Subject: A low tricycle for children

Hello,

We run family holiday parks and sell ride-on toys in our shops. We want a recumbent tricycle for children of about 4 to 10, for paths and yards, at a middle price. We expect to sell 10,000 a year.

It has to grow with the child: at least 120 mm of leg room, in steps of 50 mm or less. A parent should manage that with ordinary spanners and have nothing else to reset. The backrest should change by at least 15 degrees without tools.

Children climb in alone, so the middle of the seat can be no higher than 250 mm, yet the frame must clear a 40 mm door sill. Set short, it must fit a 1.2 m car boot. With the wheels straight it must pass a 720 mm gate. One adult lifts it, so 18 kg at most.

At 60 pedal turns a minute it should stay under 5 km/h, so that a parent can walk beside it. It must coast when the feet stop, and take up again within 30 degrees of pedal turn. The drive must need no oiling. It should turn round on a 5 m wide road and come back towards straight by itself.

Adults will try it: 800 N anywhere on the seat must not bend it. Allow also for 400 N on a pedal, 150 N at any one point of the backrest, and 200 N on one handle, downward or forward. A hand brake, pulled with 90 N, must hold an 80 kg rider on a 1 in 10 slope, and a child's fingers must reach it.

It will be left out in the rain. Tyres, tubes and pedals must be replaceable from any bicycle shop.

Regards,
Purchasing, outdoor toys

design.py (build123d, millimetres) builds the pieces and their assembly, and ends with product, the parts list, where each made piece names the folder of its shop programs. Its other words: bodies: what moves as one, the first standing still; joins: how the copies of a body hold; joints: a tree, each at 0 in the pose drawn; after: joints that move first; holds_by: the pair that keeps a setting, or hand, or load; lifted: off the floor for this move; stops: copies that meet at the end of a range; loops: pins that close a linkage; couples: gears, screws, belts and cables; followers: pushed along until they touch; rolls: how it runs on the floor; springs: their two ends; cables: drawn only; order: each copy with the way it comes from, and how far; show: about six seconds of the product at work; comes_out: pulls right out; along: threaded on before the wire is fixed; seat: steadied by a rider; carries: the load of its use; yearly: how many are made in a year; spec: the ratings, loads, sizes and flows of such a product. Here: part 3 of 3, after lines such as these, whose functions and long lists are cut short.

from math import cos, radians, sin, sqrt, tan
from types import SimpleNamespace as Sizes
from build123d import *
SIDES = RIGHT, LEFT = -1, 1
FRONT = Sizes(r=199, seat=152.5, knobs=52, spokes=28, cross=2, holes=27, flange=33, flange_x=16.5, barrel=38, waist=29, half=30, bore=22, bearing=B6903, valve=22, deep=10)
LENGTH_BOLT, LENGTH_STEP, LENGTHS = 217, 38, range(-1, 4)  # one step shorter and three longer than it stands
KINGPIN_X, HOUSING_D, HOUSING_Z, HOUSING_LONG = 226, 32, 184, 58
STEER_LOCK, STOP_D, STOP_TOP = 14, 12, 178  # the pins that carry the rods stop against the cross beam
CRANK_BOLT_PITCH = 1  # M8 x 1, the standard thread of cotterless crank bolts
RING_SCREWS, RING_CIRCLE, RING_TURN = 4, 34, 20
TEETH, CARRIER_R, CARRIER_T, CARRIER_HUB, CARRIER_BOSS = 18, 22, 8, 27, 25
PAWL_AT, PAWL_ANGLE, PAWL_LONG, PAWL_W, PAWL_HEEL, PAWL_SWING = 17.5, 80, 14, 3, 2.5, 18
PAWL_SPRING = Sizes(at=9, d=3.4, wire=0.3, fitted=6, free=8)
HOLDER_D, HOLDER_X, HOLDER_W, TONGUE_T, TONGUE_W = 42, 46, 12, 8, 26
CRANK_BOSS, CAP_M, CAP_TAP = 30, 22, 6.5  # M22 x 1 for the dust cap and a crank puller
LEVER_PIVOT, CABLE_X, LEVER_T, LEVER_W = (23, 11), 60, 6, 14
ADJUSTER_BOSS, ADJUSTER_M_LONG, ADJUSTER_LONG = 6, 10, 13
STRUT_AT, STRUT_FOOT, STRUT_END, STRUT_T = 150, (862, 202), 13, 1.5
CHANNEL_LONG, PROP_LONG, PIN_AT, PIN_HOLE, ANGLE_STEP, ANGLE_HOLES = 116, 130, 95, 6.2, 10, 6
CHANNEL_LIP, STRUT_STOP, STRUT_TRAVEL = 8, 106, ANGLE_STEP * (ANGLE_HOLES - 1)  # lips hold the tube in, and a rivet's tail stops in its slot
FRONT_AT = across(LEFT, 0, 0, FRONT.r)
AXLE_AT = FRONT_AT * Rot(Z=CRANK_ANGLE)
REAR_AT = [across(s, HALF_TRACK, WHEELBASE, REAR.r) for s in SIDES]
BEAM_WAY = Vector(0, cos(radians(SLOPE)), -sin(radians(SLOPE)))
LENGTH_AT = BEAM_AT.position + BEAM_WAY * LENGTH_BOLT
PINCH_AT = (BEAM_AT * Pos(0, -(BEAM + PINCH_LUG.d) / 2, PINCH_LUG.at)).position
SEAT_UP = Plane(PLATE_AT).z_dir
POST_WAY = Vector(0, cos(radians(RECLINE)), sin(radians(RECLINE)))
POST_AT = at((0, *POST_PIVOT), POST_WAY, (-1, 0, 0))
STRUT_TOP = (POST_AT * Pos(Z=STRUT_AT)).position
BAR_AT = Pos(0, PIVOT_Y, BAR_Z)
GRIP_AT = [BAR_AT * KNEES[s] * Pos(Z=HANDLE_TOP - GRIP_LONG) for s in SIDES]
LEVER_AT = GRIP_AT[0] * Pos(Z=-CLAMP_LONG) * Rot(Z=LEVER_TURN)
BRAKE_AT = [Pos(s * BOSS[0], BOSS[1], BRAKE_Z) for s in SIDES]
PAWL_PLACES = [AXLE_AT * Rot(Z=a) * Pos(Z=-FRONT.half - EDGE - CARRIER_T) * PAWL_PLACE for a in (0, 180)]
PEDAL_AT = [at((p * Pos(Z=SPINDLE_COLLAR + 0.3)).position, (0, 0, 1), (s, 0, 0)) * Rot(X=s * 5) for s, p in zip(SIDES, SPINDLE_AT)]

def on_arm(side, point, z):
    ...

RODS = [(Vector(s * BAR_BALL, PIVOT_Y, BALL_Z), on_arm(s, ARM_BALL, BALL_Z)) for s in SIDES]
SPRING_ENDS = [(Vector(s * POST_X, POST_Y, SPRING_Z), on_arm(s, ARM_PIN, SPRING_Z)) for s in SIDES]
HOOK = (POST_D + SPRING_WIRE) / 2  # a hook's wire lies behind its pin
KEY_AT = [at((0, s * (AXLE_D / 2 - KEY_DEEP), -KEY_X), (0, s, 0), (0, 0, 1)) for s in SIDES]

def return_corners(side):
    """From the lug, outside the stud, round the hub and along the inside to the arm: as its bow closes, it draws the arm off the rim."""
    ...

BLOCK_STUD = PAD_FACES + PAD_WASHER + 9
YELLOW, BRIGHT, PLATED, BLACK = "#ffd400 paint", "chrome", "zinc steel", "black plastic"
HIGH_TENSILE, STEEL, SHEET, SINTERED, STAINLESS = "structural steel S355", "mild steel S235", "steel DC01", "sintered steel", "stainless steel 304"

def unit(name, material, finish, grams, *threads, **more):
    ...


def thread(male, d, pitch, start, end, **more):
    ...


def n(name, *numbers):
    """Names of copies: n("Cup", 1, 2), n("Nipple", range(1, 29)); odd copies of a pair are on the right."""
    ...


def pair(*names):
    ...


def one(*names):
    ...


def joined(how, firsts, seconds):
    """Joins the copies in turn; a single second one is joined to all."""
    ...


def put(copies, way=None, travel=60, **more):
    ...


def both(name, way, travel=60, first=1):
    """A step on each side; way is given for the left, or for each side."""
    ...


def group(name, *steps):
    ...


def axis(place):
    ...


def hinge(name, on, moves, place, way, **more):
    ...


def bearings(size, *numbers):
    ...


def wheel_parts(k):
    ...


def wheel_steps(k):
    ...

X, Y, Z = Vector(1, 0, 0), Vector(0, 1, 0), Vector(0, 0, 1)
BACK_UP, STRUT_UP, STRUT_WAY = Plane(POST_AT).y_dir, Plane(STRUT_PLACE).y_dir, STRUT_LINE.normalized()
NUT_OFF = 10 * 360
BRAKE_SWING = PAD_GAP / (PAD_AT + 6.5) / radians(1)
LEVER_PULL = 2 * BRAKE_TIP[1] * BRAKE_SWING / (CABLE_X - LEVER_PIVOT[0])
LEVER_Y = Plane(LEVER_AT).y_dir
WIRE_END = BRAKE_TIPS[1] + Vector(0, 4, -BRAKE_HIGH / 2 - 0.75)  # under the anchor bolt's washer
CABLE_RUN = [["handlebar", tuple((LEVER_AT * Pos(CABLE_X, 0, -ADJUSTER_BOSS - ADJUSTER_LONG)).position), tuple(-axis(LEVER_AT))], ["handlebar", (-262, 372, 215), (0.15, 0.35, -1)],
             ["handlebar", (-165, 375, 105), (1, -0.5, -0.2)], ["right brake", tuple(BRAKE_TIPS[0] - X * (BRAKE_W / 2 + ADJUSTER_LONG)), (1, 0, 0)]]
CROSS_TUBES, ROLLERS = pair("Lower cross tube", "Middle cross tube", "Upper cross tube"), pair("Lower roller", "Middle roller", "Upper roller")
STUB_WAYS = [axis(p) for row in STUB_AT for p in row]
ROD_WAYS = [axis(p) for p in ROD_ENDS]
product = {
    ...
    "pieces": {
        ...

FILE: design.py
        "Crank screw": unit("cotterless crank bolt M8 x 1, 14 long, flange 18, hexagon socket, with locking patch", "steel", PLATED, 11, thread(True, 8, CRANK_BOLT_PITCH, -14, 0)),
        "Crank cap": unit("crank dust cap M22 x 1, chromed plastic", "ABS", BRIGHT, 1.5, thread(True, CAP_M, 1, -4.5, 0)),
        "Anchor bolt": unit("brake cable anchor bolt M6 x 14 with grooved washer", "steel", PLATED, 7, thread(True, 6, 1, -12, 0)),
        "Brake block": unit("bicycle brake block 36 mm, rubber on a steel shoe with M6 stud", "steel", "black rubber", 14, thread(True, 6, 1, 4, BLOCK_STUD)),
        "Balance screw": unit("pan head screw ISO 7045 M4 x 8 with nylon locking patch", "steel", PLATED, 1.6, thread(True, 4, 0.7, -8, 0)),
        "Block washer": unit("spherical washer and seat DIN 6319 C and D, 6.4", "steel", PLATED, 2.4),
        "Seat piping": unit("vinyl upholstery piping 3 mm, cut to 900", "fabric", BLACK, 7),
        "Crown rivet": unit("steel blind rivet 4 x 8, dome, zinc steel, grip 2.5 to 4.5", "mild steel", PLATED, 1.3, set=True),
        **dict.fromkeys(("Beam rivet", "Strut rivet"), unit("steel blind rivet 4 x 6, dome, zinc steel, grip 1 to 2.5", "mild steel", PLATED, 1.1, set=True)),
        "Cable adjuster": unit("brake cable adjuster M6", "steel", BRIGHT, 5, thread(True, 6, 1, -ADJUSTER_M_LONG, 0)),

        "Detent pin": unit("detent pin 6 x 35 with ring, stainless", STAINLESS, "stainless steel", 13),

        "Pivot spacer": unit("round spacer M6 x 2, bore 6.4, outside 12, nylon", "PA6", BLACK, 0.3),
        **{f"{side} ring SU003": unit("self-aligning insert ball bearing SU003, 17 x 35 x 17.5, spherical outside, sealed 2RS, 6 kN", "bearing steel", "steel", 24) for side in ("Inner", "Outer")},
        **{f"{side} ring {size}": {"bought": f"BEARING {size}"} for side in ("Inner", "Outer") for size in (6001, 6003, 6902, 6903)},
        **{name: {"bought": standard, "finish": PLATED} for name, standard in {
            "Length bolt": "ISO4017 M8x50", "Length nut": "ISO7040 M8", "Pinch bolt": "ISO4017 M8x50", "Pinch nut": "ISO7040 M8", "Washer M8": "ISO7089 M8", "Lock nut M12": "ISO7040 M12", "Jam nut": "ISO4032 M6", "Bar bolt": "ISO4017 M6x45",
            "Ball nut": "ISO7040 M6", "Fork washer": "ISO7089 M8", "Brake washer": "ISO7089 M6", "Pedal clip": "DIN6799 8", "Block nut": "ISO7040 M6",
            "Lever screw": "ISO7380 M5x20", "Lever nut": "ISO7040 M5", "Pivot screw": "ISO7380 M6x50", "Strut screw": "ISO7380 M6x45", "Pivot nut": "ISO7040 M6",
            # these five have a thread-locking patch
            "Ring screw": "ISO7045 M5x10", "Fork screw": "ISO7380 M8x30", "Brake screw": "ISO7380 M6x12", "Clamp screw": "ISO4762 M5x16", "Seat screw": "ISO7380 M6x16",
            # semi-tubular and rolled over
            "Stay rivet": "RIVET 4x4.2", "Fender rivet": "RIVET 4x17"}.items()},
    },
    "bodies": {
        "frame": one("Main beam"),
        "fork": one("Fork", "Slide tube", "Front fender", "Stay", "Stay tab", "Crown rivet", "Stay rivet", "Right return spring", "Left return spring")
        + pair("Brake lug", "Brake stud", "Brake washer", "Brake screw", "Bearing holder", "Tongue", "Outer ring SU003", "Stay collar") + [copy for piece in ("sleeve", "screw", "washer") for copy in n(f"Fork {piece}", range(1, 5))],
        "length bolt": one("Length bolt") + n("Washer M8", 2),
        "length nut": one("Length nut"),
        "pinch bolt": one("Pinch bolt") + n("Washer M8", 4),
        "pinch nut": one("Pinch nut"),
        "cranks": one("Drive axle", "Pawl carrier", "Hub spacer", "Right crank", "Left crank", "Right spindle", "Left spindle")
        + pair("Inner ring SU003", "Inner ring 6903", "Crank spacer", "Crank screw", "Crank cap", "Pedal clip", "Pawl spring", "Key"),
        "front wheel": wheel_parts(0) + one("Drive flange", "Ratchet ring") + pair("Outer ring 6903") + n("Ring screw", range(1, RING_SCREWS + 1)),
        "handlebar": one("Pivot sleeve", "Right handlebar", "Left handlebar", "Right sleeve", "Left sleeve", "Lever bracket", "Clamp screw", "Lever screw", "Lever nut", "Cable adjuster")
        + pair("Grip", "Pivot cup", "Bar sleeve", "Bar bolt", "Outer ring 6003") + n("Rod end ball", 1, 3) + n("Ball nut", 1, 3),
        **{name: parts for k, side in ((1, "right"), (2, "left")) for name, parts in {
            f"{side} knuckle": [f"{piece}-{k}" for piece in ("Kingpin", "Kingpin spacer", "Steering arm", "Stop pin", "Spring pin", "Stub axle", "Rear spacer", "Fender bracket", "Rear fender")] + n("Lock nut M12", k, k + 2)
            + [copy for piece in ("Inner ring 6902", "Inner ring 6001", "Jam nut M15", "Fender rivet") for copy in n(piece, 2 * k - 1, 2 * k)]
            + n("Rod end ball", 2 * k) + n("Ball nut", 2 * k),
            f"{side} rod": n("Steering rod", k) + n("Rod end", 2 * k - 1, 2 * k) + n("Jam nut", 2 * k - 1, 2 * k),
            f"{side} wheel": wheel_parts(k) + n("Outer ring 6001", 2 * k - 1, 2 * k),
            f"{side} pedal": n("Pedal", k) + n("Reflector", 2 * k - 1, 2 * k),
            f"{side} brake": one(f"{side.title()} brake arm") + n("Brake block", k) + n("Block washer", 2 * k - 1, 2 * k) + n("Block nut", k) + n("Balance screw", k) + [("Cable adjuster-2", "Anchor bolt-1")[k - 1]],
            f"pawl {k}": n("Pawl", k)}.items()},
        "lever": one("Brake lever"),
        "backrest": one("Back post", "Back strip", "Post plug") + CROSS_TUBES + ROLLERS + n("Roller cap", range(1, 7)),
        "strut tube": one("Strut tube"),
        "strut channel": one("Strut channel", "Strut screw", "Strut rivet") + n("Pivot nut", 3),
        "pin": one("Detent pin"),
    },
    "joins": [  # welds are MIG; inner rings slide on, and are held by their nuts and collars; the inserts are shut in their greased spherical seats
        *joined("weld", pair("Cheek", "Pinch lug") + one("Stem plate", "Seat plate"), one("Main beam")),
        ["Stem-1", "Stem plate-1", "weld"],
        *joined("weld", pair("Cheek", "Riser", "Spring post"), one("Cross beam")),
        *joined("weld", pair("Kingpin housing"), pair("Riser")),
        *joined("weld", one("Slide tube") + pair("Brake lug") + n("Fork sleeve", range(1, 5)), one("Fork")),
        *joined("weld", pair("Brake stud"), pair("Brake lug")),
        *joined("weld", pair("Tongue"), pair("Bearing holder")),
        *joined("weld", pair("Kingpin", "Stop pin", "Spring pin"), pair("Steering arm")),
        *joined("weld", one("Right handlebar", "Left handlebar"), one("Pivot sleeve")),
        *joined("weld", CROSS_TUBES, one("Back post")),
        *joined("weld", pair("Front flange"), one("Front barrel")),
        *joined("weld", n("Rear flange", range(1, 5)), n("Rear barrel", 1, 1, 2, 2)),
        *joined("weld", pair("Bar sleeve"), one("Right handlebar", "Left handlebar")),
        ["Stay tab-1", "Stay-1", "weld"],
        *joined("press", n("Cup", range(1, 5)) + pair("Pivot cup"), n("Kingpin housing", 1, 1, 2, 2) + n("Pivot sleeve", 1, 1)),
        *joined("press", n("Outer ring 6902", range(1, 5)), n("Cup", range(1, 5))),
        *joined("press", n("Outer ring 6001", range(1, 5)), n("Rear barrel", 1, 1, 2, 2)),
        *joined("press", pair("Outer ring 6903"), one("Front barrel")),
        *joined("press", pair("Outer ring 6003"), pair("Pivot cup")),
        *joined("press", pair("Key", "Crank spacer") + one("Right crank", "Left crank"), one("Drive axle")),
        *joined("stake", n("Reflector", range(1, 5)), n("Pedal", 1, 1, 2, 2)),
        *joined("stake", one("Beam rivet", "Crown rivet", "Strut rivet"), one("Main beam", "Fork", "Strut channel")),  # blind rivets, upset by their mandrels
        *joined("snap", pair("Pedal clip"), one("Right spindle", "Left spindle")),
        *joined("press", pair("Grip") + one("Right sleeve", "Left sleeve"), one("Right handlebar", "Left handlebar")),
        *joined("press", ROLLERS + n("Roller cap", range(1, 7)), CROSS_TUBES),
        *joined("press", one("Beam plug", "Post plug"), one("Main beam", "Back post")),  # by soft ribs, which are not drawn
        *joined("press", one("Front tyre") + pair("Rear tyre"), one("Front rim") + pair("Rear rim")),  # levered over the rim, and pressed into its hooks by the air
        *joined("press", n("Tee nut", range(1, 5)), one("Seat board")),
        *joined("glue", one("Seat foam", "Seat cover"), one("Seat board")),  # the cover is stapled as well
        ["Seat piping-1", "Seat cover-1", "sew"],
        ["Back strip-1", "Back post-1", "glue"],
        ["Lever bracket-1", "Right handlebar-1", "clamp"],
    ],
    "joints": [
        *[joint for name, place in (("length", LENGTH_AT), ("pinch", PINCH_AT)) for joint in (
            {"name": f"{name} nut", "type": "screw", "on": f"{name} bolt", "moves": f"{name} nut", "at": tuple(place), "axis": (-1, 0, 0), "pitch": 1.25, "range": [0, NUT_OFF], "comes_out": True},
            {"name": f"{name} bolt", "type": "slide", "on": "frame", "moves": f"{name} bolt", "at": tuple(place), "axis": (1, 0, 0), "range": [0, 55], "comes_out": True, "after": {f"{name} nut": NUT_OFF}})],
        {"name": "length", "type": "slide", "on": "frame", "moves": "fork", "at": tuple(LENGTH_AT), "axis": tuple(-BEAM_WAY), "range": [LENGTH_STEP * LENGTHS[0], LENGTH_STEP * LENGTHS[-1]], "comes_out": True, "lifted": True,
         "after": {"pinch nut": 360, "length nut": NUT_OFF, "length bolt": 55}, "holds_by": ["Length bolt-1", "Slide tube-1"]},
        hinge("pedalling", "fork", "cranks", FRONT_AT.position, X),
        hinge("coasting", "cranks", "front wheel", FRONT_AT.position, X),  # forward only: the pawls lock the other way
        *[hinge(f"pawl {k}", "cranks", f"pawl {k}", p.position, X, range=[0, PAWL_SWING]) for k, p in enumerate(PAWL_PLACES, 1)],
        hinge("steering", "frame", "handlebar", BAR_AT.position, Z, range=[-STEER_LOCK, STEER_LOCK]),
        *[joint for k, (s, side) in enumerate(zip(SIDES, ("right", "left"))) for joint in (
            hinge(f"{side} kingpin", "frame", f"{side} knuckle", on_arm(s, (0, 0), HOUSING_Z), Z),
            hinge(f"{side} rod", "handlebar", f"{side} rod", RODS[k][0], Z),  # it has a ball joint at each end, and moves in a level plane
            hinge(f"{side} wheel", f"{side} knuckle", f"{side} wheel", REAR_AT[k].position, X),
            hinge(f"{side} pedal", "cranks", f"{side} pedal", PEDAL_AT[k].position, X),
            hinge(f"{side} brake", "fork", f"{side} brake", BRAKE_AT[k].position, s * Z, range=[0, BRAKE_SWING]))],
        hinge("lever", "handlebar", "lever", (LEVER_AT * Pos(LEVER_PIVOT[0], 0, LEVER_PIVOT[1])).position, -LEVER_Y, range=[0, LEVER_PULL], holds_by="hand"),
        {"name": "pin", "type": "slide", "on": "strut channel", "moves": "pin", "at": tuple(STRUT_TOP + STRUT_WAY * PIN_AT), "axis": (-1, 0, 0), "range": [0, 48], "comes_out": True},
        {"name": "strut", "type": "slide", "on": "strut tube", "moves": "strut channel", "at": tuple(STRUT_TOP + STRUT_WAY * PIN_AT), "axis": tuple(-STRUT_WAY), "range": [0, STRUT_TRAVEL],
         "after": {"pin": 48}, "holds_by": ["Detent pin-1", "Strut tube-1"]},
        hinge("strut foot", "frame", "strut tube", (0, *STRUT_FOOT), X),
        hinge("backrest", "frame", "backrest", POST_AT.position, X),
    ],
    "loops": [
        *[{"between": [f"{side} rod", f"{side} knuckle"], "at": tuple(rear), "axis": (0, 0, 1)} for side, (_, rear) in zip(("right", "left"), RODS)],
        {"between": ["strut channel", "backrest"], "at": tuple(STRUT_TOP), "axis": (1, 0, 0)},
    ],
    "stops": [
        {"joint": "length", "at": LENGTH_STEP * LENGTHS[0], "between": ["Slide tube-1", "Beam rivet-1"]},
        {"joint": "steering", "at": -STEER_LOCK, "between": ["Stop pin-2", "Cross beam-1"]},
        {"joint": "steering", "at": STEER_LOCK, "between": ["Stop pin-1", "Cross beam-1"]},
        *[{"joint": "strut", "at": end, "between": ["Strut rivet-1", "Strut tube-1"]} for end in (0, STRUT_TRAVEL)],
        {"joint": "lever", "at": 0, "between": ["Brake lever-1", "Lever bracket-1"]},
        {"joint": "lever", "at": LEVER_PULL, "between": ["Brake block-1", "Front rim-1"]},
    ],
    "couples": [{"follows": f"{side} brake", "drive": "lever", "ratio": BRAKE_SWING / LEVER_PULL, "cable": True} for side in ("right", "left")],
    "followers": [{"joint": f"pawl {k}", "between": [f"Pawl-{k}", "Ratchet ring-1"], "toward": -1} for k in (1, 2)],
    "springs": [
        *[{"copy": f"Centring spring-{k}", "from": ["frame", tuple(a - (b - a).normalized() * HOOK)], "to": [f"{side} knuckle", tuple(b + (b - a).normalized() * HOOK)]}
          for k, side, (a, b) in zip((1, 2), ("right", "left"), SPRING_ENDS)],
        *[{"copy": f"Pawl spring-{k}", "from": ["cranks", tuple((p * Pos(PAWL_SPRING.at, PAWL_W / 2 + PAWL_SPRING.fitted, CARRIER_T / 2)).position)],
           "to": [f"pawl {k}", tuple((p * Pos(PAWL_SPRING.at, PAWL_W / 2, CARRIER_T / 2)).position)]} for k, p in enumerate(PAWL_PLACES, 1)],
        *[{"copy": f"{side} return spring-1", "from": ["fork", tuple(p.position + return_corners(s)[0])], "to": [f"{side.lower()} brake", tuple(p.position + return_corners(s)[-1])]}
          for s, side, p in zip(SIDES, ("Right", "Left"), BRAKE_AT)],
    ],
    "cables": [
        {"d": 5, "finish": BLACK, "through": CABLE_RUN},  # the sheath
        {"d": 1.5, "finish": "stainless steel", "through": [["lever", tuple((LEVER_AT * Pos(CABLE_X, 0, LEVER_PIVOT[1])).position), tuple(-axis(LEVER_AT))], *CABLE_RUN, ["left brake", tuple(WIRE_END), (1, 0, 0)]]},
    ],
    "rolls": {"along": (0, -1, 0), "wheels": [["pedalling", "Front tyre-1"], ["right wheel", "Rear tyre-1"], ["left wheel", "Rear tyre-2"]], "driven_by": "pedalling"},
    "order": [
        # Rear frame
        put("Main beam-1"), *both("Cheek", (1, 0, 0)), put("Cross beam-1", X, 220), *both("Riser", (1, 0, 0.4)), *both("Kingpin housing", (1, 0, 0)),
        put(pair("Pinch lug"), -SEAT_UP), put("Stem plate-1", -SEAT_UP), put("Stem-1", -Z), put("Seat plate-1", SEAT_UP), put(pair("Spring post"), -Z), put("Beam plug-1", BEAM_WAY, 25), put("Beam rivet-1", -SEAT_UP),
        put(n("Cup", 1, 3), -Z), put(n("Cup", 2, 4), Z), *[put(bearings(6902, k), -Z) for k in (1, 3)], put(pair("Kingpin spacer"), Z, 80), *[put(bearings(6902, k), Z) for k in (2, 4)],
        # Knuckles and rear wheels
        *[step for k, s in enumerate(SIDES, 1) for step in (
            group(f"knuckle {k}", put(f"Steering arm-{k}"), put(f"Kingpin-{k}", Z), put(f"Stop pin-{k}", Z), put(f"Spring pin-{k}", Z), put(f"Stub axle-{k}", s * X), put(f"Lock nut M12-{k}", -s * X, 17)),
            put(f"@knuckle {k}", -Z, 120), put(f"Jam nut M15-{2 * k - 1}", Z),
            group(f"rear wheel {k}", *wheel_steps(k), put(bearings(6001, 2 * k - 1), -s * X), put(f"Rear spacer-{k}", s * X), put(bearings(6001, 2 * k), s * X)),
            put(f"@rear wheel {k}", s * X, 90), put(f"Lock nut M12-{k + 2}", s * X),
            group(f"fender {k}", put(f"Fender bracket-{k}"), put(f"Rear fender-{k}", Z), put(n("Fender rivet", 2 * k - 1, 2 * k), Z)), put(f"@fender {k}", Z), put(f"Jam nut M15-{2 * k}", Z, 20))],
        # Seat, handlebar and rods
        group("cover", put("Seat cover-1"), put("Seat piping-1", SEAT_UP)),
        group("seat", put("Seat board-1"), put(n("Tee nut", range(1, 5)), SEAT_UP), put("Seat foam-1", SEAT_UP), put("@cover", SEAT_UP)),
        put("@seat", SEAT_UP, 40), put(n("Seat screw", range(1, 5)), -SEAT_UP),
        group("lever", put("Lever bracket-1"), put("Brake lever-1", axis(LEVER_AT)), put("Lever screw-1", -LEVER_Y), put("Lever nut-1", LEVER_Y), put("Cable adjuster-1", -axis(LEVER_AT))),
        group("handlebar", put("Pivot sleeve-1"), put("Right handlebar-1", -X), put("Left handlebar-1", X), put(pair("Bar sleeve"), Z),
              put("Pivot cup-1", -Z), put("Pivot cup-2", Z), put(bearings(6003, 1), -Z), put("Stem spacer-1", Z), put(bearings(6003, 2), Z),
              put("Right sleeve-1", along="Right handlebar-1"), put("Left sleeve-1", along="Left handlebar-1"), put("@lever", axis(LEVER_AT), 140), put("Clamp screw-1", -LEVER_Y),
              *both("Grip", [axis(p) for p in GRIP_AT], 120)),
        put("@handlebar", -Z, 85), put("Jam nut M15-5", -Z), put("Jam nut M15-6", -Z),
        *[group(f"rod {k}", put(f"Steering rod-{k}"), *[step for j in (2 * k - 1, 2 * k) for step in (put(f"Jam nut-{j}", ROD_WAYS[j - 1]), put(n("Rod end", j) + n("Rod end ball", j), ROD_WAYS[j - 1]))])
          for k in (1, 2)],
        put("@rod 1", -Z), put("@rod 2", -Z), put(pair("Bar bolt"), -Z), put(n("Ball nut", 1, 3), Z, 15), put(n("Ball nut", 2, 4), -Z), put(pair("Centring spring"), Y, 20),
        # Front wheel and fork
        *[group(f"holder {k}", put(f"Bearing holder-{k}"), put(f"Tongue-{k}", Y), put(bearings("SU003", k), -s * X, turn={"at": (s * (HOLDER_X + HOLDER_W / 2), 0, FRONT.r), "axis": (0, 1, 0), "angle": 90}))
          for k, s in enumerate(SIDES, 1)],
        group("front wheel", *wheel_steps(0), put("Drive flange-1", -X), put("Drive axle-1", X, 140), put(bearings(6903, 1), -X, 80), put(bearings(6903, 2), X, 80), *both("Key", [axis(AXLE_AT * p) for p in KEY_AT], 10),
              put("Pawl carrier-1", -X, 70), put(pair("Pawl"), -X), put(pair("Pawl spring"), -X), put("Ratchet ring-1", -X, 70), put(n("Ring screw", range(1, RING_SCREWS + 1)), -X),
              put("Hub spacer-1", X, 70), put("@holder 1", -X), put("@holder 2", X), *both("Crank spacer", (1, 0, 0))),
        *[group(f"brake {k}", put(f"{side} brake arm-1"), put(f"Block washer-{2 * k - 1}", -s * X), put(f"Brake block-{k}", -s * X), *[put(copy, s * X) for copy in n("Block washer", 2 * k) + n("Block nut", k) + n("Balance screw", k)],
                put("Cable adjuster-2", -X) if s == RIGHT else put("Anchor bolt-1", -Z))
          for k, s, side in zip((1, 2), SIDES, ("Right", "Left"))],
        group("stay", put("Stay-1"), put("Stay tab-1", Z)),
        group("fork", put("Fork-1"), put(n("Fork sleeve", 1, 2), -X), put(n("Fork sleeve", 3, 4), X), put("Slide tube-1", Y), put(pair("Brake lug"), -Z), put(pair("Brake stud"), -Z),
              put("@stay", Z), put("Front fender-1", (0, -0.2, 1)), put("Crown rivet-1", -Y), put("Stay rivet-1", Z),
              put(one("Right return spring", "Left return spring"), -Z), put("@brake 1", -Z), put("@brake 2", -Z), put(pair("Brake washer"), -Z), put(pair("Brake screw"), -Z),
              put("@front wheel", -Y, 420), *both("Stay collar", (1, 0, 0)),
              *[put(n(piece, k, k + 1), s * X) for piece in ("Fork washer", "Fork screw") for k, s in zip((1, 3), SIDES)]),  # the tyre passes the blocks empty, and is pumped up after
        put("@fork", -BEAM_WAY, 320), *both("Washer M8", (1, 0, 0)), put("Length bolt-1", X), put("Length nut-1", -X), *both("Washer M8", (1, 0, 0), first=3), put("Pinch bolt-1", X), put("Pinch nut-1", -X),
        # Backrest
        group("backrest", put("Back post-1"), *[put(tube, way) for tube, way in zip(CROSS_TUBES, STUB_WAYS)], put("Post plug-1", POST_WAY), put("Back strip-1", BACK_UP),
              *[put(piece, way, 140) for k, way in enumerate(STUB_WAYS) for piece in (ROLLERS[k], f"Roller cap-{k + 1}")]),
        put("Strut tube-1", STRUT_UP), put(n("Pivot spacer", 3, 4), Z, 25), put("Pivot screw-2", -X), put("Pivot nut-2", X), put("Strut channel-1", -STRUT_WAY, 100), put("Strut rivet-1", STRUT_UP), put("Detent pin-1", -X),
        put("@backrest", BACK_UP, 80), put(pair("Pivot spacer"), Z, 22), put("Pivot screw-1", -X), put("Pivot nut-1", X), put("Strut screw-1", -X), put("Pivot nut-3", X),
        # Cranks and pedals
        *[step for k, s, side in zip((1, 2), SIDES, ("Right", "Left")) for step in (
            *[put(copy, s * X) for copy in (f"{side} crank-1", f"Crank screw-{k}", f"Crank cap-{k}")],
            group(f"pedal {k}", put(f"Pedal-{k}"), *both("Reflector", [Plane(PEDAL_AT[k - 1]).y_dir * j for j in SIDES], 20, 2 * k - 1), put(f"{side} spindle-1", -s * X, 90), put(f"Pedal clip-{k}", axis(PEDAL_AT[k - 1]), 25)),
            put(f"@pedal {k}", s * X))],
    ],
    "show": [
        {"move": {"pedalling": 360}, "seconds": 2, "steady": True},
        {"move": {"steering": STEER_LOCK}, "seconds": 0.8},
        {"move": {"steering": -STEER_LOCK}, "seconds": 1.2},
        {"move": {"steering": 0}, "seconds": 0.6},
        {"move": {"lever": LEVER_PULL}, "seconds": 0.7},
        {"move": {"lever": 0}, "seconds": 0.5},
    ],
    "carries": [{"on": ["Seat cover-1"], "newtons": 800}],
    "seat": "Seat cover-1",
    "spec": {"size": [635, 1041 + LENGTH_STEP, None], "grams": 14500,
             "loads": [{"on": "Pedal-1", "newtons": 400, "way": (0, -1, 0)}, {"on": "Middle roller-1", "newtons": 150, "way": tuple(-BACK_UP)}, {"joint": "lever", "newtons": 90}]},
}
